Pilots who fly first-person indoors, in gardens and close to people want HD video from a craft that can bump a wall, a lamp or a person and fly on. They need a ready-built ducted quadcopter of the 75 mm class (a "whoop"), its propellers shielded all round. They bring their own battery, fly for a few minutes at a time, and change propellers by hand. The craft flies in dry weather at 0 to 35 °C and often lands by falling.

The maker builds small radio-controlled aircraft and plans 1,500 of these a year. It cannot cut fibre laminate, and its printers run only hard plastics.

| Item | Target or limit |
|---|---|
| Motor centres, diagonal | 75 mm (class) |
| Propellers | 40 mm, pushed onto 1.0 mm shafts |
| Battery | 2S, 7.6 V, 30 to 45 g, XT30 plug |
| Video unit | DJI O4: 30 mm square, holes on a 25.5 mm square, 5 W |
| Camera | 14 x 12.4 mm, 3 g, fixed at 20 to 30° up |
| Control link | ExpressLRS, 2.4 GHz |
| Mass without battery | at most 50 g |
| Width; length with antennas | at most 110 mm; 125 mm |
| Height without battery | at most 50 mm |
| Full thrust, 45 g battery | at least twice the weight |
| Hover on 80 % of 550 mAh | at least 4 min |
| Flat drop on a hard floor, 45 g battery | 0.5 m; must still fly, marks allowed |
| Picture | no visible shake from the rotors |
| Cost without video unit | at most €100 |

# The design

**Lifting 89 grams**

I plan for 44 g of craft and the 45 g battery: 89 g, or 0.87 N. Four 40 mm discs have 50 cm² between them. The air through them must move at √(0.87 / (2 × 1.2 × 0.0050)) = 8.5 m/s, which takes 7.4 W in an ideal rotor. I double that for blades this small, giving 3.7 W per rotor. At an estimated 36,000 rpm in hover (3,770 rad/s) that is 1.0 mN m.

A bought 0804 outrunner of 14,000 rpm/V gives 60 / (2π × 14,000) = 0.68 mN m per ampere, so hover takes about 1.4 A. The motor stands 3 A lastingly (2.0 mN m) and 5 A in bursts (3.4 mN m). At 55,000 rpm thrust and torque rise by (55/36)² = 2.3, to 2.3 mN m, which only a burst allows. No gearing is needed. Each shaft runs in two 1 x 3 x 1 ball bearings that carry 0.2 N in hover and 0.5 N at full thrust. I buy the motors balanced, with lead and plug, because winding and balancing 6,000 a year would not fit the cost aim.

**Motors that hang**

The motor centres form a 53 mm square, which gives the 75 mm diagonal. I could stand the motors on top of their supports, with the propellers above, or hang them below. On top, the propellers' swirling jet would strike the supports, and the battery would need a place clear of the blades. Hanging, the supports lie in the smoother inflow, and a flat deck above the seats is free for the battery. I hang them.

Each propeller then turns wholly inside its ring. The hub ends 0.7 mm above the ring's mouth, and the tips clear the wall by about 1 mm. The bore widens from 40 mm on the spoke side to 42.9 mm at the mouth. This widens the outlet and lets a mould core out.

The outermost ring walls make the craft 97.5 mm wide. Foam bumpers 6 mm thick would use up the 110 mm, so the ring itself must take the bumps. I choose polypropylene, 0.8 mm thick, which bends and comes back. The guard is one injection-moulded shot. Printed spokes 1.1 mm wide would part between layers when they fold, and 1,500 a year carries a mould. To keep that mould cheap it has no side cores. Even the eyelets for the receiver antenna are two half grooves, one open above and one below.

**What a fall does**

The cover meets the floor first. Four standoffs take the blow up to the guard's lugs, past the circuit boards. Plate, motors and battery, about 64 g, then hang on the sixteen spokes. From 0.5 m they bring 0.064 × 9.81 × 0.5 = 0.31 J.

If the spokes stopped them in 2 mm, the mean force would be 157 N, or 39 N at each motor. I want the spokes to fold earlier. At 1.1 mm wide and 2 mm deep I estimate 27 N/mm and folding at 54 N for all of them together. The first 2 mm take 0.05 J and the rest takes about 5 mm more. That is 7 mm in all, and the hubs start 8.2 mm above the floor.

The deck must outlast the spokes, so each arm has to carry 54 / 4 = 13.5 N at its motor. Moulding it into the guard would take polypropylene arms over 4 mm thick (30 × 4.2 × 4² / 6 / 25 = 13.4 N), which would sink and warp beside 0.8 mm walls. Carbon laminate is closed to this shop. In aluminium 7075-T6, an arm 4.2 x 1.5 mm and 25 mm long gives 16 N/mm and yields at 500 × 1.575 / 25 = 32 N. In 1 mm sheet it would yield at 14 N, with nothing in hand. A full square sheet over the four seats would weigh 16.6 g and take the craft past 50 g, besides covering the ducts. So the plate is an X, routed from 1.5 mm sheet and anodised. Three M1.4 screws per motor clamp plate, seat and motor in one joint.

The plate's middle is 18.4 mm square. That leaves about 12 mm of edge between neighbouring arms, the width of a stock hook-and-loop strap, so the arms keep the strap in place. A 1 mm rubber pad stops the battery from sliding.

**Boards between round walls**

The video unit fixes the 25.5 mm hole square, and I give the flight board the same. Set square to the craft, a 29 mm board would reach 20.5 mm along the diagonals, but the rings begin about 16 mm out at that height. Turned 45°, its flat sides face the rings at 14.5 mm, and its corners point into the gaps, where the guard has its lugs.

The flight board (controller, receiver, four 12 A motor bridges) hangs under the lugs. The video unit lies below it, next to the cover. Both sit on silicone grommets, each lip squeezed 0.2 mm. The standoffs' 2.2 mm necks pass through the grommets and stop the screws. They are turned from 6061 hexagon bar.

The cover has eight windows for the video unit's 5 W. I print it in ASA, which softens near 100 °C; its warmth without draught has to be measured. It is a flat piece with four bosses, and printing it saves a mould.

**A quiet camera**

The rotors shake at 600 to 920 Hz. A hard bracket would ring with them, so the mount is TPU. I estimate that the camera swings at 35 to 280 Hz on it, below the rotors. One soft frame around the camera would need printing, since its loop and twisted legs cannot leave a simple mould, and the shop prints no soft plastics. I split it into four moulded pieces: a cradle below, a tongue above and a leg on each side. Their window is 0.3 mm smaller than the camera both ways, and a peg on each leg enters the camera's side. The lens looks 25° up.

**Leads and aerials**

The video antenna ends 35.6 mm from its base. Upright on the rear of the guard, with its base 17 mm up, it would reach 52.6 mm and break the height limit. It lies back, rising 15°, in a TPU holder that gives when knocked. The receiver's T antenna is pinched in the two eyelets behind the rear rings.

Motor leads run under the arms, over the rings and down into upright sockets. The battery lead is soldered to the flight board, and a resin bead grips its jackets. A 25 A fuse hangs under the board beside the red wire's pad, ahead of everything else on it. On top, its 3.1 mm would leave only 5.7 mm below the strap, which sinks about 7 mm in a fall; the bare board leaves 8.8 mm. Underneath, the fuse ends 3.4 mm above the video unit, beside the cables. Bursts of 21 A stay below its rating. With an estimated 0.05 Ω in pack, plug and lead, a short circuit draws 7.6 / 0.05 = 152 A, six times the rating, which should open it at once. Within the lead, the fuse would take the pull whenever the pilot unplugs the battery; on the board, the bead takes it. Four wires join the two boards.

**Putting it together**

The flight board goes under the guard first, with three standoffs. Plate, pad and motors follow, then the antenna holder. The cradle goes on while its screw is still open from above. The tongue arches over its own screw, so that screw is moulded into its foot, and the fourth standoff is turned onto it from below. Camera and legs come next, then video unit and cover, the strap, and the propellers last. For service, four cover screws free the video unit while the standoffs stay on the guard. Propellers grip by 0.01 mm of interference over 2.5 mm. At a friction of 0.2 they need a pull of about 25 N, so changing them by hand has to be tried.

**Check against the brief**

- Motor diagonal, propellers, battery plug and video unit holes: met (75 mm, 40 mm, XT30, 25.5 mm square).
- Control link: to be tested; the flight board's 2.4 GHz receiver must run ExpressLRS.
- Camera angle: met, 25° (20 to 30°).
- Mass: not shown. The 44 g leave out the flight board's chips, which must be weighed and may add at most 6 g.
- Width: met, 97.5 of 110 mm. Length: met, 109.8 of 125 mm from the front rings to the antenna's tip.
- Height: met, about 44 of 50 mm at the camera mount.
- Thrust: to be tested; I estimate 2.3 times the weight.
- Hover: to be tested; at an estimated 6 A, 0.44 Ah lasts 4.4 min, but only about 4 min if the chips add 6 g.
- Drop: to be tested; about 7 mm of the 8.2 mm is used, and the spoke roots may whiten.
- Picture: to be tested.
- Bumps: open. A ring bent in by 1 mm touches the blades, so its stiffness has to be worked out.
- 0 to 35 °C: open. Plain polypropylene turns brittle near 0 °C; the guard needs an impact copolymer, not yet specified.
- Cost: not costed; parts and moulds for six pieces must be summed against €100. Bought motors, a guard mould without side cores and a printed cover serve it.

Some weak spots need work before release. After a hard crash the aluminium arms stay bent, so spare plates must be offered. The standoffs bear on small rings of plastic, so their screws get only 0.02 to 0.03 N m. Even 0.02 N m puts 0.02 / (0.2 × 0.0014) = 71 N on 1.1 mm², twice what polypropylene bears; lugs and cover need metal washers. The motors and their small plugs take 5 A in bursts and rely on the propellers' draught for cooling. Those 5 A exceed the plugs' rating, so larger plugs or soldered leads must replace them.

Two dangers are reduced but not gone. There is no switch, and bursts of 21 A pass a plug rated at 15 A for seconds; the controller must limit them. The fuse is there for short circuits and lets these bursts through, and the 40 mm of red lead ahead of it stay unguarded. Its rating has to be proved by test before release: it must outlast repeated bursts and still open when a weak pack is shorted. The rings shield the blades from the side, but a finger can still reach them from above, between the spokes, or from below. A drop leaves only 1.2 mm under the hubs for a grid, and hover has at most 0.4 min in hand, so for now there is only a warning. It is printed in white on the strap's free end, which lies on top of the battery, and the manual must repeat it: keep fingers and hair out of the ducts, and pull the battery plug before touching a propeller. Whether open rings count as shielding all round, the buyer has yet to say; if not, the guard needs grids.

design.py (build123d, millimetres) builds the pieces and their assembly, and ends with product, the parts list, where each made piece names the folder of its shop programs. Part 1 of 2:

FILE: design.py
"""O4 Pusher: a ducted FPV whoop quadcopter. x to the right, y forward, z up."""
from math import cos, radians, sin, sqrt, tan, tau

from build123d import *


UP = (Align.CENTER, Align.CENTER, Align.MIN)
DOWN = (Align.CENTER, Align.CENTER, Align.MAX)
PLAY = 0.04  # on the diameter of a close seat
PUSH = 0.2  # play of a pilot in a printed or moulded piece
PRESS = 0.01  # interference on the diameter of a pressed seat
DRAFT = 1

# Layout
MOTOR_XY = 26.5
STACK_SQUARE = 25.5  # standard whoop board pattern, turned 45 degrees
STACK_R = STACK_SQUARE / sqrt(2)
M14, M14_PITCH, M14_CLEAR, M14_PILOT = 1.4, 0.3, 1.6, 1.15
M2, M2_PITCH, M2_CLEAR, M2_PILOT = 2, 0.4, 2.2, 1.6
MOTOR_PCD = 6.6  # standard three-hole M1.4 pattern of 08xx motors

# Bottom cover
COVER_SIDE, COVER_R, COVER_T = 31.2, 3.9, 1.4
COVER_BOSS_D, COVER_BOSS_H = 4.6, 2.9
COVER_SINK_D, COVER_SINK_H = 3.4, 1.1
VENT_L, VENT_W, VENT_Y = 15.2, 1.9, 1.7
VENT_GABLE = [(-7.1, 3.8), (7.1, 3.8), (7.1, 5), (0, 8.9), (-7.1, 5)]
VENT_CHEVRON = [(0, 11.6), (5.7, 8.7), (6.9, 10.2), (2.8, 14.5), (0, 13.8), (-2.8, 14.5), (-6.9, 10.2), (-5.7, 8.7)]
VENT_SIDE = [(10.2, -7.2), (14.5, -2.9), (14, 0), (14.5, 2.9), (10.2, 7.2)]
VENT_R = 0.6

# Board stack, from the cover up
GROMMET_D, GROMMET_H = 4.2, 3
GROMMET_SQUEEZE = 0.2  # of each lip
GROMMET_ROOM = GROMMET_H - 2 * GROMMET_SQUEEZE
POST_AF, POST_BODY, POST_NECK_D, POST_PILOT, POST_THREAD = 3.5, 6.5, 2.2, 0.4, 4.5
POST_NECK = GROMMET_ROOM + POST_PILOT
POST_L = POST_BODY + 2 * POST_NECK
BOARD_SIDE, BOARD_T, BOARD_HOLE, BOARD_NECK = 29, 1, 3, 2.6  # the flight board's holes are open to its corners
AIR_SIDE = 30
AIR_CAN, AIR_CAN_H, AIR_CAN_AT = (13, 12), 1.9, (-5.8, -4.2)
AIR_USB, AIR_USB_AT = (7.2, 8.9), (11.2, -3.6)
AIR_TAPE, AIR_TAPE_H = [(1, -5), (7.2, -5), (7.2, 1.4), (10, 1.4), (10, 10.6), (-4.6, 10.6), (-4.6, 2), (1, 2)], 1.5
AIR_COMB_AT, AIR_COMB_PINS, AIR_COMB_PITCH = (5.3, 11.5), 8, 0.7
AIR_LID, AIR_LID_H = (19, 19), 1.6
AIR_PLUG, AIR_PLUG_AT = (4.4, 7.6, 1.7), (14, 6.2)
AIR_CAMERA_PLUG, AIR_CAMERA_PLUG_AT = (6, 2.6, 1.2), (5.5, 11.6)
AIR_UFL_AT = (-3.5, -12)
AIR_Z = COVER_BOSS_H + (GROMMET_ROOM - BOARD_T) / 2
POST_Z = COVER_BOSS_H - POST_PILOT
LUG_Z = POST_Z + POST_L - POST_PILOT
BOARD_Z = LUG_Z - (GROMMET_ROOM + BOARD_T) / 2

# Flight board: places in its own frame, whose +x points to the front right motor
SOCKET, SOCKET_PITCH = (5.5, 3.2, 4.2), 1.25  # Molex PicoBlade 53047-0310
PLUG, PLUG_PROUD = (4.3, 2.2, 3.8), 0.6  # Molex PicoBlade 51021-0300
SOCKET_OUT, SOCKET_ASIDE = 12, 6.6
SOCKETS = {"front left": (-SOCKET_ASIDE, SOCKET_OUT, 0), "front right": (SOCKET_OUT, -SOCKET_ASIDE, -90),
           "rear right": (SOCKET_ASIDE, -SOCKET_OUT, 180), "rear left": (-SOCKET_OUT, SOCKET_ASIDE, 90)}
BATTERY_PADS = [(-12.5, -1.5), (-12.5, -5.3)]
BATTERY_HOLE = 1.7
FUSE, FUSE_CAP, FUSE_AT = (10.1, 3.1, 3.1), 2, (-9, 3)  # under the board, beside the plus pad: the strap sinks toward its top in a landing
BEAD_W, BEAD_H, LEAD_RISE = 3.4, 2, Vector(-0.2, -0.2, 1).normalized()  # the bead round the battery wires, and their way through it
HARNESS_PADS = [(13, 1.2 - 1.4 * k) for k in range(4)]
RECEIVER_UFL_AT = (-8.2, -11.6)
WIRE_ANTENNA_AT = (-4.2, -13.2)

# Guard: heights from the ring mouths
MOUTH_Z = 7.5
RING_WALL, RING_H = 0.8, 7.5
RING_BORE = [(21.45, 0), (20.95, 3.6), (20, RING_H)]
SEAT_R, SEAT_T, SEAT_TOP, SEAT_HOLE = 5.3, 1, 16, 3.6
SPOKE_W, SPOKE_ROOT_R, SPOKE_FOOT_R, SPOKE_FOOT_W = 1.1, 2.4, 1.4, 3
SPOKE_H, SPOKE_BACK, SPOKE_BELLY = 2, (20.8, 7.3), (21, 3.9)  # the spokes carry plate and pack in a landing
BRIDGE_X, BRIDGE_R, BRIDGE_T, BRIDGE_H, BRIDGE_SWEEP = 39.8, 39, 1.05, 6, 19
GUSSET_R, GUSSET_FROM = 1.2, 9
BAR_W, BAR_H, EYE_D, EYE_BLEND = 1.1, 5.5, 3.5, 1
EYE_TOP = MOUTH_Z + BAR_H
STAY_W, STAY_H = 1, 2.8
LUG_D, LUG_T = 5, 1.8
LUG_BAR_R, LUG_BAR_T, LUG_BAR_SWEEP = 20.3, 1.3, 26
ARCH_FOOT, ARCH_HEAD = (7.2, 8), (6.4, 6.8)
EYELET_W, EYELET_H, EYELET_BACK, EYELET_STEP, EYELET_GRIP = 3.4, 4.4, -51.3, 0.5, 0.08  # moulded on the rear rings, for the T antenna

# Plate, pad and strap
PLATE_Z, PLATE_T = MOUTH_Z + SEAT_TOP, 1.5
PLATE_TOP = PLATE_Z + PLATE_T
PLATE_CENTRE, ARM_W, MOTOR_PAD_D, PLATE_BLEND = 18.4, 4.2, 9.8, 0.9
PLATE_HOLE = 3.5
EAR_AT, EAR_D = (13.7, 16.4), 4.2
PAD, PAD_R, PAD_T = (17.4, 16), 4, 1  # length and thickness
STRAP_W, STRAP_T, STRAP_REACH, STRAP_TOP = 12, 0.9, 14.5, 40
STITCH, STITCH_PITCH, STITCHES, SEAM_Y, SEAM_GAP = (0.5, 1.1, 1.2), 0.9, 13, 1.3, 2.2

# Motor, a bought 0804 outrunner: depths from its mounting face
MOTOR_Z = PLATE_Z - SEAT_T
BASE_D, BASE_T = 9.4, 1.5
NOTCH_D, NOTCH_AT = 4.2, 5.1
SHOULDER_D, TUBE_D, TUBE_BORE, TUBE_END = 4.6, 3.8, 2.4, 7.8
LEAD_IN = 0.1
BEARING_D, BEARING_W, BEARING_RACE = 3, 1, 2  # 681 ball bearing, 1 x 3 x 1
SHAFT_D, SHAFT_L, SHAFT_TOP = 1, 15, 0.9
COLLAR_D, COLLAR_H = 1.8, 0.8
STATOR_D, STATOR_H, STATOR_FROM, STATOR_YOKE = 8, 4, 3.2, 4.8
TEETH, TOOTH_W, TOOTH_TIP, SLOT_MOUTH = 9, 0.8, 0.35, 0.6
COIL_W, COIL_END = 1.7, 0.7
MAGNETS, MAGNET_T, MAGNET_GAP, AIR_GAP = 12, 0.7, 0.3, 0.15
BELL_D, BELL_FROM, BELL_TO = 10.6, 2.8, 8.2
SPIGOT_D = STATOR_D + 2 * (AIR_GAP + MAGNET_T)
CAP_FROM, CAP_FLOOR = STATOR_FROM + STATOR_H, 8.45
CAP_ROOM_D, CAP_TO, CAP_BEVEL, CAP_HUB_D, CAP_HUB_TO = 8.5, 9.2, 0.4, 2.4, 9.8
CAP_SPOKES, CAP_SPOKE_W, WINDOW_FROM, WINDOW_TO, WINDOW_R = 6, 1, 2.3, 4.15, 0.6

# Propeller, bought: heights from the middle of its blades. Hub and blades lie wholly above the ring's mouth
PROP_D, BLADES = 40, 3
HUB_D, HUB_TOP, HUB_H = 5, 2.3, 4.5
HUB_GRIP, HUB_MOUTH = 2.5, 1.2  # the length that grips the smooth shaft, and the bore's mouth
HUB_GROOVE, HUB_GROOVE_H = (1, 2), 0.4
BLADE_EDGE, BLADE_CAMBER = 0.12, 0.04
# radius, trailing edge, leading edge, pitch angle, thickness, height
BLADE = [(1.6, -1.1, 1.3, 36, 1, 0.3), (4.5, -0.3, 3.6, 33, 0.8, 0.2), (7.5, 0.3, 5.8, 27, 0.65, 0.1),
         (12, 0.6, 7, 20, 0.55, -0.05), (16, 0.5, 6.3, 16, 0.45, -0.25), (20.2, 0, 3.8, 14, 0.3, -0.5)]
PROP_Z = MOTOR_Z - CAP_HUB_TO - HUB_TOP
# side, end, sense from above, angle of a blade, colour of the lead
ROTORS = {"front left": (-1, 1, 1, 59, "red"), "front right": (1, 1, -1, -2, "black"),
          "rear right": (1, -1, 1, 7, "red"), "rear left": (-1, -1, -1, 104, "black")}

# Motor leads: along the arm, beside it, and height
PHASE_D, LEAD_TURNS = 0.7, 2
LEAD_WAY = [(34.6, 0.8, 20.6), (31.7, 1.7, 21.2), (27, 2.5, 21.6), (21, 2.4, 21.8), (15.5, 1.8, 21.7), (8.7, -0.9, 20.5), (5.6, 2, 21), (6, 4.4, 22)]

# Harness, a loop between the boards: wire, pitch at the plug, x of the turn, its least radius, and height
HARNESS_D, HARNESS_PITCH, HARNESS_TURN, HARNESS_R, HARNESS_Z = 0.6, 1, 3.5, 2.8, 9

# Camera and mount: x across, y along the lens, z up, from the middle of the cradle
CAMERA_TILT = 25
CAMERA_AT = Pos(0, 29.4, 34.5) * Rot(CAMERA_TILT, 0, 0)
CAMERA_W, CAMERA_H, CAMERA_R, CAMERA_FRONT, CAMERA_BACK = 14, 12.4, 1.6, 5, -4.2
CAMERA_NOSE = (13.2, 12.2, 3.4)  # width, height and corner radius of the hood's face
CAMERA_LUG, CAMERA_LUG_X, CAMERA_LUG_TAPER = (1.6, 2.6, 1.6), 5.2, 10
LENS_D, LENS_RIM_D, LENS_DEPTH, LENS_EYE_D = 8.6, 11.6, 0.6, 2.4
SENSOR_SIDE = 12.2
CAMERA_LAYERS = {"holder": (-5.3, CAMERA_BACK), "sensor": (-6.8, -5.3), "board": (-7.7, -6.8)}
CAMERA_PLUG = (8, 0.9, 3)
CAMERA_CHIPS = [((5, 4.6), (1.8, 1, 2)), ((-5, 4.9), (1, 0.6, 1)), ((-3.6, 4.9), (0.6, 0.5, 1))]  # place and size, on the back of its board
CRADLE_H, CRADLE_BACK, CRADLE_FRONT = 19.6, -3, 1.2
CRADLE_GRIP = 0.3  # the window between bars and cheeks is so much smaller than the camera
CRADLE_W, WINDOW_H = CAMERA_W - CRADLE_GRIP, CAMERA_H - CRADLE_GRIP
PEG_D, PEG_L = 2.4, 1  # on each cheek, in a hole of the camera's side
CLIP = (6.4, 1.8, 1)
SIDE_SCREW_Y, SIDE_SCREW_Z, SIDE_SCREW_L = -0.8, 8, 6
BAND_T, BAND_W = 1, 4.5  # the mount's bands
FOOT_D, FOOT_T = 5.2, 1.1  # and their feet
HEX_AF, HEX_H = 3, 1  # head of the front stack screw, which is moulded into the tongue's foot
TONGUE = [(23.4, 41.8), (19.4, 39.7), (16.7, 35.9), (15.7, 29.5), (15.7, 23.5), (15.9, 17.6)]
LOOP = [(32.6, 25.8), (37, 23.9), (39, 19.1), (37.4, 15.1), (33, 13.7), (MOTOR_XY + 1, EYE_TOP + FOOT_T / 2)]
CHEEK_T, CHEEK_R = 2, 1.4
# middle of the band, its width, and the degrees by which its outer edge is raised
LEG = [((13.9, 17.2, 25.55), 4.4, 0), ((14.6, 19.8, 25.65), 4.4, 0), ((14.8, 22.4, 26.3), 4.2, 0), ((14.4, 24.7, 27.4), 3.8, 5),
       ((13.6, 26.7, 28.8), 3.4, 18), ((12.3, 28.1, 30.2), 3.2, 40), ((10.5, 28.9, 31.3), 3.2, 62), ((8.1, 29.1, 31.8), 3.2, 70)]

# Antennas and battery plug
ROD_RISE = 15
ROD_AT = Pos(0, -26.3, 17) * Rot(90 - ROD_RISE, 0, 0)
ROD = [(4, 10), (4.9, 19), (3.3, 35.6)]  # diameter and end of the ferrule, the sleeve and the rod
SADDLE_T, SADDLE_W, SADDLE_EDGE, SADDLE_FROM, SADDLE_TO = 1, 4.2, -1.2, 2.8, 10
CUFF_D, CUFF_FROM, CUFF_TO = 6, 4.2, 7
TIE_W, TIE_T, TIE_HEAD, ROD_TIE_AT = 2, 0.8, (3.6, 2.4, 3.4), 9
DIPOLE_SPAN, DIPOLE_D, DIPOLE_HUB_D, DIPOLE_HUB_L, DIPOLE_STEM = 53.6, 1.1, 2.8, 10.4, 4.2
DIPOLE_Y, DIPOLE_Z, DIPOLE_STEM_WAY = -46.9, 10.5, Vector(0.3, 0.6, 0.75).normalized()
EYELET_R, EYELET_ANGLE = 23.3, 9.6  # about the ring's axis, from straight behind it
EYELET_AT = (MOTOR_XY - EYELET_R * sin(radians(EYELET_ANGLE)), -MOTOR_XY - EYELET_R * cos(radians(EYELET_ANGLE)))
XT30, XT30_PITCH, XT30_RIM = (10.2, 10.6, 5.2), 5, 0.3  # Amass XT30U-M
XT30_WALL, XT30_MOUTH, XT30_PIN_D, XT30_PIN_L = 0.55, 6, 2, 5
XT30_AT = Pos(-7, -46.2, 25.1) * Rot(0, 0, 6) * Rot(14, 0, 0) * Rot(0, 72, 0)
LEAD_D, CUP_D, CUP_L = 1.8, 2.4, 2.5  # 20 AWG silicone wire
SHRINK_T, SHRINK_NECK, SHRINK_L = 0.25, 5.5, 12


def motor_places():
    """One screw of each motor points to the centre line."""
    return [Pos(side * MOTOR_XY, end * MOTOR_XY) * Rot(0, 0, 0 if side < 0 else 180) for side, end, *_ in ROTORS.values()]


def ring_section(inside=0.0, outside=RING_WALL):
    with BuildSketch() as section:
        with BuildLine():
            bore = ThreePointArc(*[(r + inside, z) for r, z in RING_BORE])
            skin = ThreePointArc(*[(r + outside, z) for r, z in RING_BORE])
            Line(bore @ 0, skin @ 0)
            Line(bore @ 1, skin @ 1)
        make_face()
    return section.sketch


def duct():
    """A flared ring, with four spokes that arch up to the motor seat."""
    top_r = RING_BORE[-1][0]
    with BuildPart() as part:
        with BuildSketch(Plane.XZ):
            with BuildLine():
                under, root = SEAT_TOP - SEAT_T, SEAT_R + 0.6
                Polyline((root, SEAT_TOP - SPOKE_H), (BASE_D / 2 + PUSH, under), (0, under), (0, SEAT_TOP), (root, SEAT_TOP))
                TangentArc((root, SEAT_TOP), SPOKE_BACK, tangent=(1, 0))
                TangentArc((root, SEAT_TOP - SPOKE_H), SPOKE_BELLY, tangent=(1, 0))
                Polyline(SPOKE_BACK, (SPOKE_BELLY[0] + 0.3, SPOKE_BELLY[1]), SPOKE_BELLY)
            make_face()
        revolve(axis=Axis.Z)
        with BuildSketch() as web:
            Circle(top_r + 3)
            Circle(top_r + 0.2, mode=Mode.SUBTRACT)
            Circle(SEAT_R)
            with PolarLocations(0, 2, angular_range=180):
                Rectangle(2 * top_r + 3, SPOKE_W)
            corners = [v for v in web.vertices() if abs(min(abs(v.X), abs(v.Y)) - SPOKE_W / 2) < 0.01]
            fillet([v for v in corners if Vector(v).length < top_r / 2], SPOKE_ROOT_R)
            fillet([v for v in corners if Vector(v).length > top_r / 2], SPOKE_FOOT_R)
            with GridLocations(2 * top_r, 2 * top_r, 2, 2):
                RectangleRounded(2 * top_r - SPOKE_FOOT_W, 2 * top_r - SPOKE_FOOT_W, SEAT_R * 2.2, mode=Mode.SUBTRACT)  # the rim between the spokes' feet
        extrude(amount=SEAT_TOP + 1, mode=Mode.INTERSECT)
        with BuildSketch(Plane.XZ):
            add(ring_section())
        revolve(axis=Axis.Z)
        with Locations((0, 0, SEAT_TOP)):
            Hole(SEAT_HOLE / 2, 2 * SEAT_T)
            with PolarLocations(MOTOR_PCD / 2, 3):
                Hole(M14_CLEAR / 2, 2 * SEAT_T)
    return part.part


def arch_room():
    """The room under a board lug, and the seat that centres its post."""
    with BuildPart() as part:
        for (length, width), z in ((ARCH_FOOT, 0), (ARCH_HEAD, LUG_Z - MOUTH_Z)):
            with BuildSketch(Plane.XY.offset(z)):
                with Locations((STACK_R, 0)):
                    Rectangle(length, width)
        loft()
        with Locations((STACK_R, 0, LUG_Z - MOUTH_Z)):
            Cone((POST_NECK_D + PUSH) / 2 + LEAD_IN, (POST_NECK_D + PUSH) / 2, POST_PILOT, align=UP)
    return part.part


def curved_wall(centre, r0, r1, height, start, sweep):
    """A drafted wall between two radii about a point on the x axis."""
    lean = height * sin(radians(DRAFT))
    with BuildPart() as part:
        with BuildSketch(Plane((centre, 0, 0), x_dir=(cos(radians(start)), sin(radians(start)), 0), z_dir=(sin(radians(start)), -cos(radians(start)), 0))):
            Polygon((r0, 0), (r1, 0), (r1 - lean, height), (r0 + lean, height), align=None)
        revolve(axis=Axis((centre, 0, 0), (0, 0, 1)), revolution_arc=sweep)
    return part.part


def duct_room(height):
    """The room within the middle of a ring's wall, which nothing on its outside may enter."""
    middle = [(r + RING_WALL / 2, z) for r, z in RING_BORE]
    return turned((0, 0), *[(2 * r, z) for r, z in middle], (2 * middle[-1][0] + 2, height), (0, height))


def bridge():
    """What ties two rings together: outer bridge with gussets, cross bar with eye, stay, and the arch with the board lug."""
    centre, lug_top = BRIDGE_X + BRIDGE_R, LUG_Z - MOUTH_Z + LUG_T
    nook = BRIDGE_R + BRIDGE_T + GUSSET_R - 0.15
    with BuildPart() as part:
        for start in (180 - BRIDGE_SWEEP, 180 + GUSSET_FROM):
            add(curved_wall(centre, BRIDGE_R + 0.3, nook + 1, BRIDGE_H, start, BRIDGE_SWEEP - GUSSET_FROM))
        with Locations((centre, 0)):
            with PolarLocations(nook, 2, 180 - GUSSET_FROM, 2 * GUSSET_FROM, endpoint=True):
                Cone(GUSSET_R, GUSSET_R + 0.1, BRIDGE_H, align=UP, mode=Mode.SUBTRACT)
        add(curved_wall(centre, BRIDGE_R, BRIDGE_R + BRIDGE_T, BRIDGE_H, 180 - BRIDGE_SWEEP, 2 * BRIDGE_SWEEP))
        with BuildSketch() as bar:
            with Locations((MOTOR_XY, 0)):
                Rectangle(BAR_W, 14)
                Circle(EYE_D / 2)
            fillet([v for v in bar.vertices() if 0.5 < abs(v.Y) < EYE_D], EYE_BLEND)
        extrude(amount=BAR_H, taper=DRAFT)
        with BuildSketch():
            with Locations((MOTOR_XY, 0)):
                Rectangle(BRIDGE_X - MOTOR_XY - BRIDGE_T / 2, STAY_W, align=(Align.MIN, Align.CENTER))
        extrude(amount=STAY_H, taper=DRAFT)
        add(curved_wall(0, LUG_BAR_R - LUG_BAR_T / 2, LUG_BAR_R + LUG_BAR_T / 2, lug_top, -LUG_BAR_SWEEP, 2 * LUG_BAR_SWEEP))
        with Locations((STACK_R, 0, lug_top)):
            Cylinder(LUG_D / 2, LUG_T, align=DOWN)
            Hole(M14_CLEAR / 2, LUG_T)
        add(arch_room(), mode=Mode.SUBTRACT)
        with Locations((MOTOR_XY, 0)):
            Cone(M14_PILOT / 2 - 0.02, M14_PILOT / 2 + 0.02, BAR_H, align=UP, mode=Mode.SUBTRACT)
        with Locations((MOTOR_XY, -MOTOR_XY), (MOTOR_XY, MOTOR_XY)):
            add(duct_room(lug_top + 0.2), mode=Mode.SUBTRACT)
    return part.part


def eyelet_groove(way):
    """Half of the right eyelet's passage: way 1 is its outer half, open below, and -1 its inner half, open above."""
    with BuildPart() as part:
        with BuildSketch(Plane(Pos(*EYELET_AT, DIPOLE_Z - MOUTH_Z) * Rot(0, 0, -EYELET_ANGLE) * Plane.YZ.location)):
            with Locations((0, -way * EYELET_H / 2)):
                SlotCenterToCenter(EYELET_H, DIPOLE_D - EYELET_GRIP, rotation=90)
        extrude(amount=way * EYELET_W * 0.6)
    return part.part


def eyelet():
    """A block on the right rear ring. Its two grooves make a passage that needs no side core."""
    with BuildPart() as part:
        with BuildSketch():
            with Locations((EYELET_AT[0], EYELET_BACK)):
                Rectangle(EYELET_W, 5, align=(Align.CENTER, Align.MIN))
                Rectangle(EYELET_W, 2 * EYELET_STEP, align=(Align.MAX, Align.CENTER), mode=Mode.SUBTRACT)
        extrude(amount=EYELET_H, taper=DRAFT)
        with Locations((MOTOR_XY, -MOTOR_XY)):
            add(duct_room(RING_H + 1), mode=Mode.SUBTRACT)
        for way in (-1, 1):
            add(eyelet_groove(way), mode=Mode.SUBTRACT)
    return part.part


def make_guard():
    with BuildPart() as ducts:
        with Locations(motor_places()[0]):
            add(duct())
        mirror(about=Plane.YZ)
        mirror(about=Plane.XZ)
    with BuildPart() as part:
        add(bridge())
        mirror(about=Plane.YZ)
        mirror(about=Plane((0, 0, 0), z_dir=(1, -1, 0)))
        add(ducts.part)
        add([eyelet(), eyelet().mirror(Plane.YZ)])
    return part.part


def plate_outline():
    with BuildSketch() as outline:
        Rectangle(PLATE_CENTRE, PLATE_CENTRE)
        with PolarLocations(0, 2, 45, 180):
            Rectangle(2 * MOTOR_XY * sqrt(2), ARM_W)
        with Locations(*motor_places()):
            Circle(MOTOR_PAD_D / 2)
        with Locations(*ear_places()):
            Circle(EAR_D / 2)
        fillet([v for v in outline.vertices() if any(e.geom_type == GeomType.LINE and e.distance_to(v) < 1e-6 for e in outline.edges())], PLATE_BLEND)
    return outline.sketch


def ear_places():
    return [(side * EAR_AT[0], EAR_AT[1]) for side in (-1, 1)]


def make_plate():
    with BuildPart() as part:
        extrude(plate_outline(), PLATE_T)
        with Locations(*motor_places()):
            Hole(PLATE_HOLE / 2)
            with PolarLocations(MOTOR_PCD / 2, 3):
                Hole(M14_CLEAR / 2)
        with Locations(*ear_places()):
            Hole(M14 / 2)
    return part.part


def make_battery_pad():
    with BuildPart() as part:
        with BuildSketch():
            RectangleRounded(*PAD, PAD_R)
        extrude(amount=PAD_T)
    return part.part


def make_battery_strap():
    """An empty loop, creased round the plate's centre between the arms, from the plate's underside; its free end lies on top."""
    edge, high = PLATE_CENTRE / 2, STRAP_TOP - PLATE_Z
    with BuildPart() as part:
        with BuildSketch(Plane.YZ):
            for grow, mode in ((STRAP_T, Mode.ADD), (0, Mode.SUBTRACT)):
                reach, top = STRAP_REACH - STRAP_T + grow, high - 2 * STRAP_T + grow
                with BuildLine():
                    for way in (-1, 1):
                        Spline((way * (edge + grow), PLATE_T - grow / 2), (way * reach, high * 0.48), (0, top), tangents=[(way, 1), (0, 1), (-way, 0)])
                    FilletPolyline((-edge - grow, PLATE_T - grow / 2), (-edge - grow, -grow), (edge + grow, -grow), (edge + grow, PLATE_T - grow / 2), radius=grow + 0.05)
                make_face(mode=mode)
        extrude(amount=STRAP_W / 2, both=True)
        with BuildSketch(Plane.YZ):
            with BuildLine():
                flap = Spline((-0.78 * STRAP_REACH, 0.76 * high), (0, high), (0.74 * STRAP_REACH, 0.8 * high), tangents=[(1, 1.2), (1, 0), (1, -1)])
                under = Spline((-0.72 * STRAP_REACH, 0.7 * high), (0, high - 1.5 * STRAP_T), (0.69 * STRAP_REACH, 0.73 * high), tangents=[(1, 1.2), (1, 0), (1, -1)])
                Line(flap @ 0, under @ 0)
                Line(flap @ 1, under @ 1)
            make_face()
        extrude(amount=STRAP_W / 2, both=True)
        with Locations((0, SEAM_Y, high - STITCH[2] / 4)):
            with GridLocations(STITCH_PITCH, SEAM_GAP, STITCHES, 2):
                Box(*STITCH)  # two rows of stitches
    return part.part


def make_cover():
    with BuildSketch() as vents:
        for outline in (VENT_GABLE, VENT_CHEVRON, VENT_SIDE):
            with BuildLine():
                FilletPolyline(*outline, radius=VENT_R, close=True)
            make_face()
        with Locations((0, VENT_Y)):
            SlotOverall(VENT_L, VENT_W)
    with BuildPart() as part:
        with BuildSketch():
            RectangleRounded(COVER_SIDE, COVER_SIDE, COVER_R, rotation=45)
            with PolarLocations(0, 2):
                add(vents.sketch, mode=Mode.SUBTRACT)
        extrude(amount=COVER_T)
        with PolarLocations(STACK_R, 4):
            Cylinder(COVER_BOSS_D / 2, COVER_BOSS_H, align=UP)
            Cylinder(COVER_SINK_D / 2, COVER_SINK_H, align=UP, mode=Mode.SUBTRACT)
            Hole(M14_CLEAR / 2)
            with Locations((0, 0, COVER_BOSS_H)):
                Hole((POST_NECK_D + PUSH) / 2, POST_PILOT)
    return part.part


def turned(*profile):
    """A solid of revolution about z from (diameter, z) corners."""
    with BuildPart() as part:
        with BuildSketch(Plane.XZ):
            Polygon(*[(d / 2, z) for d, z in profile], align=None)
        revolve(axis=Axis.Z)
    return part.part


def sleeve(outside, bore, z0, z1):
    return turned((bore, z0), (outside, z0), (outside, z1), (bore, z1))


def make_motor_base():
    """Flange and bearing tube. The notches pass the leads."""
    with BuildPart() as part:
        add(turned((BEARING_D, 0), (BASE_D, 0), (BASE_D, -BASE_T), (SHOULDER_D, -BASE_T), (SHOULDER_D, -STATOR_FROM), (TUBE_D, -STATOR_FROM), (TUBE_D, -TUBE_END),
                   (BEARING_D, -TUBE_END), (BEARING_D, BEARING_W - TUBE_END), (TUBE_BORE, BEARING_W - TUBE_END), (TUBE_BORE, -BEARING_W), (BEARING_D, -BEARING_W)))
        with PolarLocations(MOTOR_PCD / 2, 3):
            Hole(M14 / 2, BASE_T)
        with PolarLocations(NOTCH_AT, 3, 60):
            Hole(NOTCH_D / 2, BASE_T)
    return part.part


def make_stator_core():
    with BuildPart() as part:
        with BuildSketch(Plane.XY.offset(-STATOR_FROM)):
            Circle(STATOR_D / 2)
            Circle(STATOR_D / 2 - TOOTH_TIP, mode=Mode.SUBTRACT)
            with PolarLocations(STATOR_D / 2, TEETH, 180 / TEETH):
                Rectangle(2, SLOT_MOUTH, mode=Mode.SUBTRACT)
            with PolarLocations(0, TEETH):
                Rectangle((STATOR_D - TOOTH_TIP) / 2, TOOTH_W, align=(Align.MIN, Align.CENTER))
            Circle(STATOR_YOKE / 2)
            Circle(TUBE_D / 2, mode=Mode.SUBTRACT)
        extrude(amount=-STATOR_H)
    return part.part


def make_stator_winding():
    """Nine coils, and the ring of wire that links them."""
    root = STATOR_YOKE / 2 + 0.05
    with BuildPart() as coil:
        with BuildSketch(Plane.YZ.offset(root)):
            with Locations((0, -STATOR_FROM - STATOR_H / 2)):
                RectangleRounded(COIL_W, STATOR_H + 2 * COIL_END, COIL_END)
                Rectangle(TOOTH_W, STATOR_H, mode=Mode.SUBTRACT)
        extrude(amount=STATOR_D / 2 - TOOTH_TIP - 0.15 - root)
    with BuildPart() as part:
        with PolarLocations(0, TEETH):
            add(coil.part)
        add(sleeve(2 * root + 1.4, 2 * root + 0.2, COIL_END - STATOR_FROM - 0.2, COIL_END - STATOR_FROM + 0.4))
    return part.part


def make_flux_ring():
    """The bell's steel ring with its twelve magnets."""
    with BuildPart() as part:
        add(sleeve(BELL_D, SPIGOT_D, -BELL_TO, -BELL_FROM))
        with BuildSketch(Plane.XY.offset(-STATOR_FROM)):
            Circle(SPIGOT_D / 2)
            Circle(STATOR_D / 2 + AIR_GAP, mode=Mode.SUBTRACT)
            with PolarLocations(SPIGOT_D / 2, MAGNETS, 180 / MAGNETS):
                Rectangle(3 * MAGNET_T, MAGNET_GAP, mode=Mode.SUBTRACT)
        extrude(amount=-STATOR_H)
    return part.part


def cap_windows():
    with BuildSketch() as windows:
        Circle(WINDOW_TO)
        Circle(WINDOW_FROM, mode=Mode.SUBTRACT)
        with PolarLocations(0, CAP_SPOKES // 2, angular_range=180):
            Rectangle(BELL_D, CAP_SPOKE_W, mode=Mode.SUBTRACT)
        fillet(windows.vertices(), WINDOW_R)
    return windows.sketch


def make_bell_cap():
    with BuildPart() as part:
        add(turned((SHAFT_D, -TUBE_END), (COLLAR_D, -TUBE_END), (COLLAR_D, -CAP_FLOOR), (CAP_ROOM_D, -CAP_FLOOR), (CAP_ROOM_D, -CAP_FROM), (SPIGOT_D, -CAP_FROM),
                   (SPIGOT_D, -BELL_TO), (BELL_D, -BELL_TO), (BELL_D, CAP_BEVEL - CAP_TO), (BELL_D - 2 * CAP_BEVEL, -CAP_TO),
                   (CAP_HUB_D, -CAP_TO), (CAP_HUB_D, -CAP_HUB_TO), (SHAFT_D, -CAP_HUB_TO)))
        extrude(cap_windows(), -CAP_HUB_TO, mode=Mode.SUBTRACT)
    return part.part


def make_shaft():
    """Ground smooth from end to end, with its retaining collar."""
    low, end = SHAFT_TOP - SHAFT_L, SHAFT_D - 2 * LEAD_IN
    return turned((0, low), (end, low), (SHAFT_D, low + LEAD_IN), (SHAFT_D, 0), (COLLAR_D, 0), (COLLAR_D, COLLAR_H), (SHAFT_D, COLLAR_H), (end, SHAFT_TOP), (0, SHAFT_TOP))


def make_bearing_outer_ring():
    return sleeve(BEARING_D, BEARING_RACE + PLAY, 0, BEARING_W)


def make_bearing_inner_ring():
    return sleeve(BEARING_RACE, SHAFT_D, 0, BEARING_W)


def camber_line(row, shares, hand):
    """Points (y, z) of a blade section's mean line, at shares of the chord from the trailing edge."""
    _, trail, lead, angle, _, height = row
    wide = lead - trail
    rise = wide * tan(radians(angle))
    return [(hand * (trail + wide * t), height + rise * (t - 0.5) + 4 * BLADE_CAMBER * wide * t * (1 - t)) for t in shares]


def blade(hand):
    shares, fullness = (0, 0.15, 0.4, 0.65, 0.88, 1), (0, 0.35, 0.78, 1, 0.75, 0)
    with BuildPart() as part:
        for row in BLADE:
            mean = camber_line(row, shares, hand)
            half = [(BLADE_EDGE + (row[4] - BLADE_EDGE) * f) / 2 for f in fullness]
            with BuildSketch(Plane.YZ.offset(row[0])):
                with BuildLine():
                    back = Spline(*[(y, z + h) for (y, z), h in zip(mean, half)])
                    face = Spline(*[(y, z - h) for (y, z), h in zip(mean, half)])
                    Line(back @ 0, face @ 0)
                    Line(back @ 1, face @ 1)
                make_face()
        loft()
        Cylinder(PROP_D / 2, 2 * HUB_H, rotation=(0, 0, 180), mode=Mode.INTERSECT)
    return part.part


def propeller(hand):
    """hand 1 turns anticlockwise seen from above, and blows down."""
    low, bore, one = HUB_TOP - HUB_H, SHAFT_D - PRESS, blade(hand)
    inner, outer = HUB_GROOVE
    with BuildPart() as part:
        with PolarLocations(0, BLADES):
            add(one)
        add(turned((HUB_MOUTH, HUB_TOP), (HUB_D, HUB_TOP), (HUB_D - 0.1, low), (2 * outer, low), (2 * outer - 0.2, low + HUB_GROOVE_H),
                   (2 * inner + 0.2, low + HUB_GROOVE_H), (2 * inner, low), (HUB_MOUTH, low), (HUB_MOUTH, -HUB_GRIP / 2), (bore, -HUB_GRIP / 2), (bore, HUB_GRIP / 2)), rotation=(0, 0, 60))
    return part.part


def make_propeller_ccw():
    return propeller(1)


def make_propeller_cw():
    return propeller(-1)


def make_flight_board():
    """The grommets snap in from the corners."""
    with BuildPart() as part:
        with BuildSketch():
            Rectangle(BOARD_SIDE, BOARD_SIDE)
            with PolarLocations(STACK_R, 4, 45):
                Circle(BOARD_HOLE / 2, mode=Mode.SUBTRACT)
                Rectangle(BOARD_HOLE, BOARD_NECK, align=(Align.MIN, Align.CENTER), mode=Mode.SUBTRACT)
        extrude(amount=BOARD_T)
    return part.part


def make_lead_bead():
    """Adhesive over both battery joints. It insulates them, and holds the wires by their jackets."""
    (x, plus), (_, minus) = BATTERY_PADS
    with BuildPart() as part:
        with BuildSketch():
            with Locations((x, (plus + minus) / 2)):
                SlotCenterToCenter(plus - minus, BEAD_W, rotation=90)
        extrude(amount=BEAD_H)
        fillet(part.edges().group_by(Axis.Z)[-1], 0.3)
        with Locations(*[Plane((*pad, BEAD_H / 2), z_dir=LEAD_RISE) for pad in BATTERY_PADS]):
            Cylinder(LEAD_D / 2, 2 * BEAD_H, mode=Mode.SUBTRACT)
    return part.part


def make_battery_fuse():
    """A ceramic body between two soldered end caps."""
    length, width, high = FUSE
    with BuildPart() as part:
        with GridLocations(length - FUSE_CAP, 0, 2, 1):
            Box(FUSE_CAP, width, high, align=UP)
        with Locations((0, 0, 0.1)):
            Box(length - FUSE_CAP, width - 0.2, high - 0.2, align=UP)
    return part.part


def make_motor_socket():
    with BuildPart() as part:
        Box(*SOCKET, align=UP)
        with Locations((0, 0, SOCKET[2] + PLUG_PROUD)):
            Box(*PLUG, align=DOWN, mode=Mode.SUBTRACT)
        with Locations((0, SOCKET[1] / 2, SOCKET[2])):
            Box(1.4, 1.4, 2, align=DOWN, mode=Mode.SUBTRACT)  # keyway
    return part.part


def make_motor_plug():
    with BuildPart() as part:
        with Locations((0, 0, SOCKET[2] + PLUG_PROUD)):
            Box(PLUG[0] + 2 * PRESS, PLUG[1] + 2 * PRESS, PLUG[2], align=DOWN)  # friction lock
        with Locations((0, PLUG[1] / 2, SOCKET[2])):
            Box(1.2, 0.8, 1.8, align=DOWN)  # key
    return part.part


def make_air_unit_board():
    with BuildPart() as part:
        with BuildSketch():
            RectangleRounded(AIR_SIDE, AIR_SIDE, (AIR_SIDE - STACK_SQUARE) / 2)
            with GridLocations(STACK_SQUARE, STACK_SQUARE, 2, 2):
                Circle(BOARD_HOLE / 2, mode=Mode.SUBTRACT)
        extrude(amount=BOARD_T)
    return part.part


def make_air_unit_shield():
    with BuildPart() as part:
        with BuildSketch():
            with Locations(AIR_CAN_AT):
                RectangleRounded(*AIR_CAN, 1)
        extrude(amount=-AIR_CAN_H)
    return part.part


def make_air_unit_usb():
    """The half of its USB-C socket that stands under the board."""
    with BuildPart() as part:
        with Locations(AIR_USB_AT):
            Box(*AIR_USB, AIR_CAN_H, align=DOWN)
        fillet(part.edges().filter_by(Axis.X).group_by(Axis.Z)[0], 1.2)
        with Locations((AIR_USB_AT[0] + 1, AIR_USB_AT[1], -0.3)):
            Box(AIR_USB[0], AIR_USB[1] - 1.6, AIR_CAN_H - 0.7, align=DOWN, mode=Mode.SUBTRACT)
    return part.part


def make_air_unit_tape():
    """Chips under woven screening tape, and the row of contacts beside them."""
    with BuildPart() as part:
        with BuildSketch():
            Polygon(*AIR_TAPE, align=None)
        extrude(amount=-AIR_TAPE_H)
        with Locations(AIR_COMB_AT):
            Box(AIR_COMB_PINS * AIR_COMB_PITCH + 0.6, 2, 0.6, align=DOWN)
            with GridLocations(AIR_COMB_PITCH, 0, AIR_COMB_PINS, 1):
                Box(AIR_COMB_PITCH / 2, 1, 1, align=DOWN)
    return part.part


def make_air_unit_parts():
    """The screened side toward the flight board, with the camera and antenna sockets."""
    with BuildPart() as part:
        Box(*AIR_LID, AIR_LID_H, align=UP)
        with Locations(AIR_CAMERA_PLUG_AT):
            Box(AIR_CAMERA_PLUG[0], AIR_CAMERA_PLUG[1] + 2, AIR_CAMERA_PLUG[2], align=UP)
        with Locations((AIR_UFL_AT[0], AIR_UFL_AT[1] + 1)):
            Box(3, 5, 0.4, align=UP)
        with Locations(AIR_UFL_AT):
            Cylinder(1, AIR_LID_H, align=UP)
    return part.part


def make_air_unit_plug():
    with BuildPart() as part:
        with Locations(AIR_PLUG_AT):
            Box(*AIR_PLUG, align=UP)
    return part.part


def make_grommet():
    lip = (GROMMET_H - BOARD_T) / 2
    return turned((POST_NECK_D, 0), (GROMMET_D, 0), (GROMMET_D, lip), (BOARD_HOLE, lip), (BOARD_HOLE, lip + BOARD_T),
                  (GROMMET_D, lip + BOARD_T), (GROMMET_D, GROMMET_H), (POST_NECK_D, GROMMET_H))


def make_standoff():
    """Alike at both ends. Its necks pass through the grommets and seat in lug and cover, so that the screws tighten on metal and landings go past the boards."""
    with BuildPart() as part:
        Cylinder(POST_NECK_D / 2, POST_L)
        chamfer(part.edges().filter_by(GeomType.CIRCLE), LEAD_IN)
        with BuildSketch():
            RegularPolygon(POST_AF / 2, 6, major_radius=False)
        extrude(amount=POST_BODY / 2, both=True)
        Hole((M14 - M14_PITCH) / 2)
        with Locations((0, 0, -POST_L / 2), (0, 0, POST_L / 2)):
            Hole(M14 / 2, POST_THREAD)
    return part.part


def camera_slab(width, height, radius, y0, y1):
    with BuildPart() as part:
        with BuildSketch(Plane.XZ.offset(-y1)):
            RectangleRounded(width, height, radius)
        extrude(amount=y1 - y0)
    return part.part


def make_camera_housing():
    with BuildPart() as part:
        for y, outline in ((CRADLE_FRONT, (CAMERA_W, CAMERA_H, CAMERA_R)), (CAMERA_FRONT, CAMERA_NOSE)):
            with BuildSketch(Plane.XZ.offset(-y)):
                RectangleRounded(*outline)
        loft()
        add(camera_slab(CAMERA_W, CAMERA_H, CAMERA_R, CAMERA_BACK, CRADLE_FRONT))
        with BuildSketch(Plane.XY.offset((CAMERA_H - CAMERA_LUG[2]) / 2)):
            with Locations((-CAMERA_LUG_X, CRADLE_FRONT), (CAMERA_LUG_X, CRADLE_FRONT)):
                Rectangle(*CAMERA_LUG[:2], align=(Align.CENTER, Align.MIN))
        extrude(amount=CAMERA_LUG[2], taper=CAMERA_LUG_TAPER)
        with Locations(*[Pos(side * CAMERA_W / 2, SIDE_SCREW_Y, 0) * Rot(0, 90, 0) for side in (-1, 1)]):
            Hole(PEG_D / 2, PEG_L)
        with Locations(Pos(0, CAMERA_FRONT, 0) * Rot(90, 0, 0)):
            Cone(LENS_RIM_D / 2 - 0.6, LENS_D / 2, LENS_DEPTH, align=UP, mode=Mode.SUBTRACT)
    return part.part


def make_camera_lens():
    with BuildPart() as part:
        with Locations(Pos(0, CAMERA_FRONT - LENS_DEPTH, 0) * Rot(-90, 0, 0)):
            add(turned((0, 0), (LENS_D - 0.6, 0), (LENS_D - 0.8, 0.4), (LENS_D - 1.8, 0.4), (LENS_D - 2.4, 0.15), (LENS_EYE_D + 1, 0.15), (LENS_EYE_D + 0.8, 0.4),
                       (LENS_EYE_D, 0.4), (LENS_EYE_D / 2, 0.55), (0, LENS_DEPTH)))
    return part.part


def make_camera_holder():
    return camera_slab(SENSOR_SIDE - 0.4, SENSOR_SIDE - 0.4, 1.5, *CAMERA_LAYERS["holder"])


def make_camera_sensor():
    return camera_slab(SENSOR_SIDE, SENSOR_SIDE - 0.6, 1.5, *CAMERA_LAYERS["sensor"])


def make_camera_board():
    with BuildPart() as part:
        add(camera_slab(SENSOR_SIDE, SENSOR_SIDE - 0.4, 1.5, *CAMERA_LAYERS["board"]))
        for (x, z), size in (((0, 0), CAMERA_PLUG), *CAMERA_CHIPS):
            with Locations((x, CAMERA_LAYERS["board"][0], z)):
                Box(*size, align=(Align.CENTER, Align.MAX, Align.CENTER))
    return part.part


def band(points, tangents):
    """A band of the mount, bent in the centre plane."""
    path = Edge.make_spline([Vector(p) for p in points], [Vector(t).normalized() for t in tangents])
    with BuildPart() as part:
        with BuildSketch(Plane.YZ):
            with BuildLine():
                outer, inner = [Spline(*[path @ (k / 12) + (path % (k / 12)).cross(Vector(0, 0, way * BAND_T / 2)) for k in range(13)]) for way in (1, -1)]
                Line(outer @ 0, inner @ 0)
                Line(outer @ 1, inner @ 1)
            make_face()
        extrude(amount=BAND_W / 2, both=True)
    return part.part


def cradle_bar(way):
    """The bar over the camera (way 1) or under it (-1), in the camera's frame."""
    with BuildPart() as part:
        with BuildSketch(Plane.YZ):
            with Locations((CRADLE_BACK, way * (CRADLE_H + WINDOW_H) / 4)):
                RectangleRounded(CRADLE_FRONT - CRADLE_BACK, (CRADLE_H - WINDOW_H) / 2, 0.5, align=(Align.MIN, Align.CENTER))
        extrude(amount=CRADLE_W / 2, both=True, taper=DRAFT)
    return part.part


def side_screw_axis(way):
    return CAMERA_AT * Pos(0, SIDE_SCREW_Y, way * SIDE_SCREW_Z) * Rot(0, 90, 0)


def make_camera_cradle():
    """The bar under the camera, on a spring loop to the front eye. It is screwed down first, with nothing over its screw."""
    with BuildPart() as part:
        with Locations(CAMERA_AT):
            add(cradle_bar(-1))
        add(band(LOOP, [(1, -0.2), (-1, 0)]))
        with Locations((0, MOTOR_XY, EYE_TOP)):
            Cylinder(FOOT_D / 2, FOOT_T, align=UP)
            Hole(M14_CLEAR / 2, 2 * FOOT_T)
        with Locations(side_screw_axis(-1)):
            Hole(M2_PILOT / 2)
    return part.part


def front_screw_place():
    return Pos(0, STACK_R, LUG_Z + LUG_T + FOOT_T)


def make_camera_tongue():
    """The bar over the camera, with a band down to the front board lug. Its foot is moulded round the head of the front stack screw."""
    back = (-cos(radians(CAMERA_TILT)), -sin(radians(CAMERA_TILT)))
    with BuildPart() as clip:
        with BuildSketch(Plane.YZ):
            with Locations((CRADLE_FRONT, CAMERA_H / 2)):
                Rectangle(2 * CLIP[1], CLIP[2], align=(Align.CENTER, Align.MIN))
        extrude(amount=CLIP[0] / 2, both=True, taper=DRAFT)
    with BuildPart() as part:
        with Locations(CAMERA_AT):
            add([cradle_bar(1), clip.part])
        add(band(TONGUE, [back, (0.05, -1)]))
        with Locations((0, STACK_R, LUG_Z + LUG_T)):
            Cylinder(FOOT_D / 2, 2 * FOOT_T + HEX_H, align=UP)
        with Locations(front_screw_place()):
            add(make_front_stack_screw(), mode=Mode.SUBTRACT)
        with Locations(side_screw_axis(1)):
            Hole(M2_PILOT / 2)
    return part.part


def leg_planes():
    """An upright plane across the right leg at each of its sections, x outward."""
    middles = [Vector(at) for at, _, _ in LEG]
    ways = [middles[min(k + 1, len(LEG) - 1)] - middles[max(k - 1, 0)] for k in range(len(LEG))]
    return [Plane(at, x_dir=(way.Y, -way.X, 0), z_dir=(-way.X, -way.Y, 0)) for at, way in zip(middles, ways)]


def make_right_leg():
    """A cheek on the camera's side, and a band that twists down to the front arm."""
    face = Plane(CAMERA_AT * Plane.YZ.offset(CRADLE_W / 2).location)
    with BuildPart() as part:
        with BuildSketch(face):
            with Locations((SIDE_SCREW_Y, 0)):
                RectangleRounded(CRADLE_FRONT - CRADLE_BACK + 0.4, CRADLE_H + 0.4, CHEEK_R)
        extrude(amount=CHEEK_T)
        with BuildSketch(face):
            with Locations((SIDE_SCREW_Y, 0)):
                Circle(PEG_D / 2)
        extrude(amount=-0.8 * PEG_L, taper=3 * DRAFT)
        with Locations(side_screw_axis(1), side_screw_axis(-1)):
            Hole(M2_CLEAR / 2, CAMERA_W)
        for plane, (_, width, raised) in zip(leg_planes(), LEG):
            with BuildSketch(plane):
                SlotOverall(width, BAND_T, rotation=raised)
        loft()
        with Locations((*EAR_AT, PLATE_TOP)):
            Cylinder(FOOT_D / 2, FOOT_T, align=UP)
            Hole(M14_CLEAR / 2, 2 * BAND_T)
    return part.part


def make_left_leg():
    right = make_right_leg()
    with BuildPart() as part:
        add(right)
        mirror(about=Plane.YZ, mode=Mode.REPLACE)
    return part.part


def make_video_antenna():
    (ferrule, a), (jacket, b), (rod, c) = ROD
    return turned((0, 0), (ferrule - 0.8, 0), (ferrule, 0.4), (ferrule, a), (jacket, a + 0.4), (jacket, b - 1), (rod, b + 0.4), (rod, c - 0.3), (rod - 0.6, c), (0, c))


def holder_side():
    """Corners (y, z) of the holder's side: along its underside from the foot to the rear, and back along the saddle's edge."""
    under = -ROD[0][0] / 2 - SADDLE_T
    on_rod = [(ROD_TIE_AT - TIE_W, under), (SADDLE_TO, under), (SADDLE_TO, SADDLE_EDGE), (SADDLE_FROM, SADDLE_EDGE)]
    return [(-MOTOR_XY - 1.9, EYE_TOP), (-MOTOR_XY - 3.2, EYE_TOP), *[tuple((ROD_AT * Pos(0, n, s)).position)[1:] for s, n in on_rod]]


def make_antenna_holder():
    """A foot, and a saddle with a cuff through which the antenna's ferrule is pushed."""
    with BuildPart() as part:
        with BuildSketch(Plane.YZ):
            Polygon(*holder_side(), align=None)
        extrude(amount=SADDLE_W / 2, both=True)
        with Locations((0, -MOTOR_XY, EYE_TOP)):
            Cylinder(FOOT_D / 2, FOOT_T, align=UP)
            Hole(M14_CLEAR / 2, 2 * FOOT_T)
        with Locations(ROD_AT):
            with Locations((0, 0, CUFF_FROM)):
                Cylinder(CUFF_D / 2, CUFF_TO - CUFF_FROM, align=UP)
            Cylinder(ROD[0][0] / 2, 3 * SADDLE_TO, rotation=(0, 0, 90), mode=Mode.SUBTRACT)
    return part.part


def make_rod_tie():
    """Drawn tight round the antenna's ferrule and the saddle."""
    r = ROD[0][0] / 2
    with BuildSketch() as bundle:
        Circle(r)
        Rectangle(SADDLE_W, r + SADDLE_T, align=(Align.CENTER, Align.MAX))
    with BuildPart() as part:
        with BuildSketch():
            offset(bundle.sketch, TIE_T)
            add(bundle.sketch, mode=Mode.SUBTRACT)
        extrude(amount=TIE_W / 2, both=True)
        with Locations((SADDLE_W / 2 + 0.1, -1.4, 0)):
            Box(TIE_HEAD[1], TIE_HEAD[2], TIE_HEAD[0], align=(Align.MIN, Align.CENTER, Align.CENTER))
    return part.part


def make_receiver_antenna():
    """A T: hub, stem, and two arms that bend back along the rear rings."""
    slope, eye_x, eye_y = tan(radians(EYELET_ANGLE)), EYELET_AT[0], EYELET_AT[1] - DIPOLE_Y
    knee, tip = eye_x + eye_y / slope, (DIPOLE_SPAN / 2, eye_y - slope * (DIPOLE_SPAN / 2 - eye_x))
    with BuildPart() as part:
        with BuildLine() as path:
            FilletPolyline((-tip[0], tip[1]), (-knee, 0), (knee, 0), tip, radius=20)
        with BuildSketch(Plane(path.line @ 0, z_dir=path.line % 0)):
            Circle(DIPOLE_D / 2)
        sweep()
        with Locations(Rot(0, 90, 0)):
            add(turned((0, -DIPOLE_HUB_L / 2), (DIPOLE_HUB_D - 0.6, -DIPOLE_HUB_L / 2), (DIPOLE_HUB_D, -1.8), (DIPOLE_HUB_D, 1.8), (DIPOLE_HUB_D - 0.6, DIPOLE_HUB_L / 2), (0, DIPOLE_HUB_L / 2)))
        with Locations(Plane((0, 0, 0), z_dir=DIPOLE_STEM_WAY)):
            Cone(1.2, 0.9, DIPOLE_STEM, align=UP)
    return part.part

def make_battery_plug():
    """XT30U-M, from the face that the wires leave; one side is round, the other bevelled."""
    wide, long, thick = XT30
    with BuildPart() as part:
        for grow, y0, y1, mode in ((0, 0, long, Mode.ADD), (XT30_RIM, 0, 1.2, Mode.ADD), (-XT30_WALL, long - XT30_MOUTH, long, Mode.SUBTRACT)):
            with BuildSketch(Plane.XZ.offset(y0)) as outline:
                Rectangle(wide + 2 * grow, thick + 2 * grow)
                fillet(outline.vertices().group_by(Axis.X)[0], thick / 2 + grow - 0.4)
                fillet(outline.vertices().group_by(Axis.X)[-1], 0.9 + grow)
            extrude(amount=y1 - y0, mode=mode)
        with BuildSketch(Plane.XZ.offset(long - XT30_MOUTH)):
            with GridLocations(XT30_PITCH, 0, 2, 1):
                Circle(XT30_PIN_D / 2)
        extrude(amount=XT30_PIN_L)
        with Locations(*cup_places()):
            add(sleeve(CUP_D, LEAD_D, 0, CUP_L))
    return part.part


def cup_places():
    """The plus and the minus pole of the battery plug."""
    return [Pos(side * XT30_PITCH / 2, 0, 0) * Rot(-90, 0, 0) for side in (1, -1)]


def make_shrink_sleeve():
    neck, wall = LEAD_D + PLAY, 2 * SHRINK_T
    return turned((CUP_D, 0), (CUP_D + wall, 0), (CUP_D + wall, CUP_L), (neck + wall, SHRINK_NECK), (neck + wall, SHRINK_L), (neck, SHRINK_L), (neck, SHRINK_NECK), (CUP_D, CUP_L))


def screw(d, length, head, high, flange=0.0):
    """A pan head with a cross recess, on a washer flange if it has one."""
    with BuildPart() as part:
        Cylinder(head / 2, high, align=UP)
        fillet(part.edges().group_by(Axis.Z)[-1], high * 0.6)
        with Locations((0, 0, high)):
            for angle in (0, 90):
                Box(head * 0.62, head * 0.14, high * 0.65, rotation=(0, 0, angle), align=DOWN, mode=Mode.SUBTRACT)
        if flange:
            Cylinder(flange / 2, high * 0.3, align=UP)
        add(turned((0, 0), (d, 0), (d, 0.2 - length), (d - 0.4, -length), (0, -length)))
    return part.part


def make_front_stack_screw():
    d, length = SCREWS["Front stack screw"]
    with BuildPart() as part:
        with BuildSketch():
            RegularPolygon(HEX_AF / 2, 6, major_radius=False)
        extrude(amount=HEX_H)
        add(turned((0, 0), (d, 0), (d, 0.2 - length), (d - 0.4, -length), (0, -length)))
    return part.part


# thread, length, head diameter and height, flange
SCREWS = {"Motor screw": (M14, 4, 2.4, 0.7), "Cover screw": (M14, 5, 2.4, 0.9), "Front stack screw": (M14, 6),
          "Stack screw": (M14, 5, 2.2, 0.9, 3.8), "Mount screw": (M14, 5, 2.2, 0.9, 3.4), "Leg screw": (M14, 3, 2.2, 0.9, 3.4),
          "Camera screw": (M2, SIDE_SCREW_L, 4, 1.2)}


def thread(name, cuts=False):
    d, length, *_ = SCREWS[name]
    return [{"male": True, "d": d, "pitch": (M14_PITCH if d == M14 else M2_PITCH) * (-1 if cuts else 1), "from": [0, 0, 0], "to": [0, 0, -length]}]


WIRE = {"red": "#e8414a plastic", "black": "#1c1c1c plastic", "grey": "#9a9a9a plastic", "yellow": "#e0d040 plastic", "white": "white plastic"}


def cable(d, finish, points):
    """At each point the cable heads along the circle through that point and its neighbours."""
    points = [Vector(p) for p in points]
    chords = [b - a for a, b in zip(points, points[1:])]
    inner = [(a / a.dot(a) + b / b.dot(b)).normalized() for a, b in zip(chords, chords[1:])]
    first, last = (chord * (2 * chord.dot(way) / chord.dot(chord)) - way for chord, way in ((chords[0], inner[0]), (chords[-1], inner[-1])))
    ways = [first, *inner, last]
    return {"d": d, "finish": finish, "through": [["frame", [round(v, 2) for v in p], [round(v, 3) for v in w.normalized()]] for p, w in zip(points, ways)]}


def on_board(x, y, z):
    return (Rot(0, 0, 45) * Pos(x, y, z)).position


def motor_lead(side, end, colour):
    """Three twisted wires from the winding, under the arm and over the ring; they turn back, fan out, and drop into the plug."""
    at = lambda along, aside, z: on_board(along, -aside, z)
    plug_top = BOARD_Z + BOARD_T + SOCKET[2] + PLUG_PROUD
    run = Spline(*[at(*p) for p in LEAD_WAY], at(SOCKET_OUT, SOCKET_ASIDE, plug_top), tangents=[at(-1, 0.3, 0.2), at(0.25, 0, -1)])
    steps = 32
    for wire in (-1, 0, 1):
        points = []
        for k in range(steps + 1):
            t = k / steps
            across = (run % t).cross(Vector(0, 0, 1)).normalized()
            angle, share = tau * (LEAD_TURNS * sin(tau / 4 * min(t / 0.7, 1)) + wire / 3), max(0, (t - 0.72) / 0.28)
            twist, fan = (across * sin(angle) + across.cross(run % t) * cos(angle)) * 0.6 * PHASE_D, share * share * (3 - 2 * share)
            p = run @ t + twist * (1 - fan) + across * (wire * SOCKET_PITCH * fan)
            points.append((side * p.X, end * p.Y, p.Z))
        yield cable(PHASE_D, WIRE[colour], points)


def harness_wire(k, colour):
    """From the air unit's plug to the flight board's pad; k counts from the inside of the loop."""
    (x, pad), plug = HARNESS_PADS[k], AIR_PLUG_AT[1] + (k - 1.5) * HARNESS_PITCH
    middle, r = (plug + pad) / 2, HARNESS_R + k * HARNESS_PITCH
    rise = lambda y, z: [(x - back, y, HARNESS_Z + share * (z - HARNESS_Z)) for back, share in ((0, 1), (1.2, 0.35), (3.2, 0), (5.6, 0))]
    turn = [(HARNESS_TURN - r * sin(radians(a)), middle + r * cos(radians(a)), HARNESS_Z) for a in range(0, 181, 45)]
    return cable(HARNESS_D, WIRE[colour], [on_board(*p) for p in (*rise(plug, AIR_Z + BOARD_T + AIR_PLUG[2]), *turn, *rise(pad, BOARD_Z)[::-1])])


if __name__ == "__main__":
    motors = [Pos(0, 0, MOTOR_Z) * place for place in motor_places()]
    props = {name: Pos(side * MOTOR_XY, end * MOTOR_XY, PROP_Z) * Rot(0, 0, angle) for name, (side, end, _, angle, _) in ROTORS.items()}
    bearings = [motor * Pos(0, 0, z) for motor in motors for z in (-BEARING_W, -TUBE_END)]
    right, front, left, rear = corners = [Pos(place.position) for place in PolarLocations(STACK_R, 4)]
    board, air = Pos(0, 0, BOARD_Z) * Rot(0, 0, 45), Pos(0, 0, AIR_Z) * Rot(0, 0, 45)
    sockets = [board * Pos(x, y, BOARD_T) * Rot(0, 0, angle) for x, y, angle in SOCKETS.values()]
    from_below, on_lug = Pos(0, 0, COVER_SINK_H) * Rot(180, 0, 0), Pos(0, 0, LUG_Z + LUG_T)
    screws = {name: screw(*sizes) for name, sizes in SCREWS.items() if name != "Front stack screw"}
    base, core, winding, flux_ring, cap = make_motor_base(), make_stator_core(), make_stator_winding(), make_flux_ring(), make_bell_cap()
    shaft, outer_ring, inner_ring = make_shaft(), make_bearing_outer_ring(), make_bearing_inner_ring()
    ccw, cw, socket, plug, grommet, standoff = make_propeller_ccw(), make_propeller_cw(), make_motor_socket(), make_motor_plug(), make_grommet(), make_standoff()
    (plus_cup, minus_cup), shrink_sleeve = cup_places(), make_shrink_sleeve()

    assembly = Compound(children=[
        Pos(0, 0, MOUTH_Z) * make_guard(),  # Guard-1
        Pos(0, 0, PLATE_Z) * make_plate(),  # Carbon plate-1
        Pos(0, 0, PLATE_TOP) * make_battery_pad(),  # Battery pad-1
        Pos(0, 0, PLATE_Z) * make_battery_strap(),  # Battery strap-1
        *[motor * base for motor in motors],  # Motor base
        *[motor * core for motor in motors],  # Motor stator
        *[motor * winding for motor in motors],  # Motor winding
        *[place * outer_ring for place in bearings],  # Bearing outer ring
        *[place * inner_ring for place in bearings],  # Bearing inner ring
        *[motor * flux_ring for motor in motors],  # Rotor flux ring
        *[motor * cap for motor in motors],  # Bell cap
        *[motor * shaft for motor in motors],  # Motor shaft
        *[props[name] * ccw for name in ("front left", "rear right")],  # Propeller CCW
        *[props[name] * cw for name in ("front right", "rear left")],  # Propeller CW
        *[Pos(0, 0, PLATE_TOP) * place * Rot(0, 0, 120 * k) * Pos(MOTOR_PCD / 2, 0) * screws["Motor screw"] for place in motor_places() for k in range(3)],  # Motor screw
        board * make_flight_board(),  # Flight board-1
        board * Pos(0, 0, BOARD_T) * make_lead_bead(),  # Lead bead-1
        board * Pos(*FUSE_AT) * Rot(180, 0, 90) * make_battery_fuse(),  # Battery fuse-1
        *[place * socket for place in sockets],  # Motor socket
        *[place * plug for place in sockets],  # Motor plug
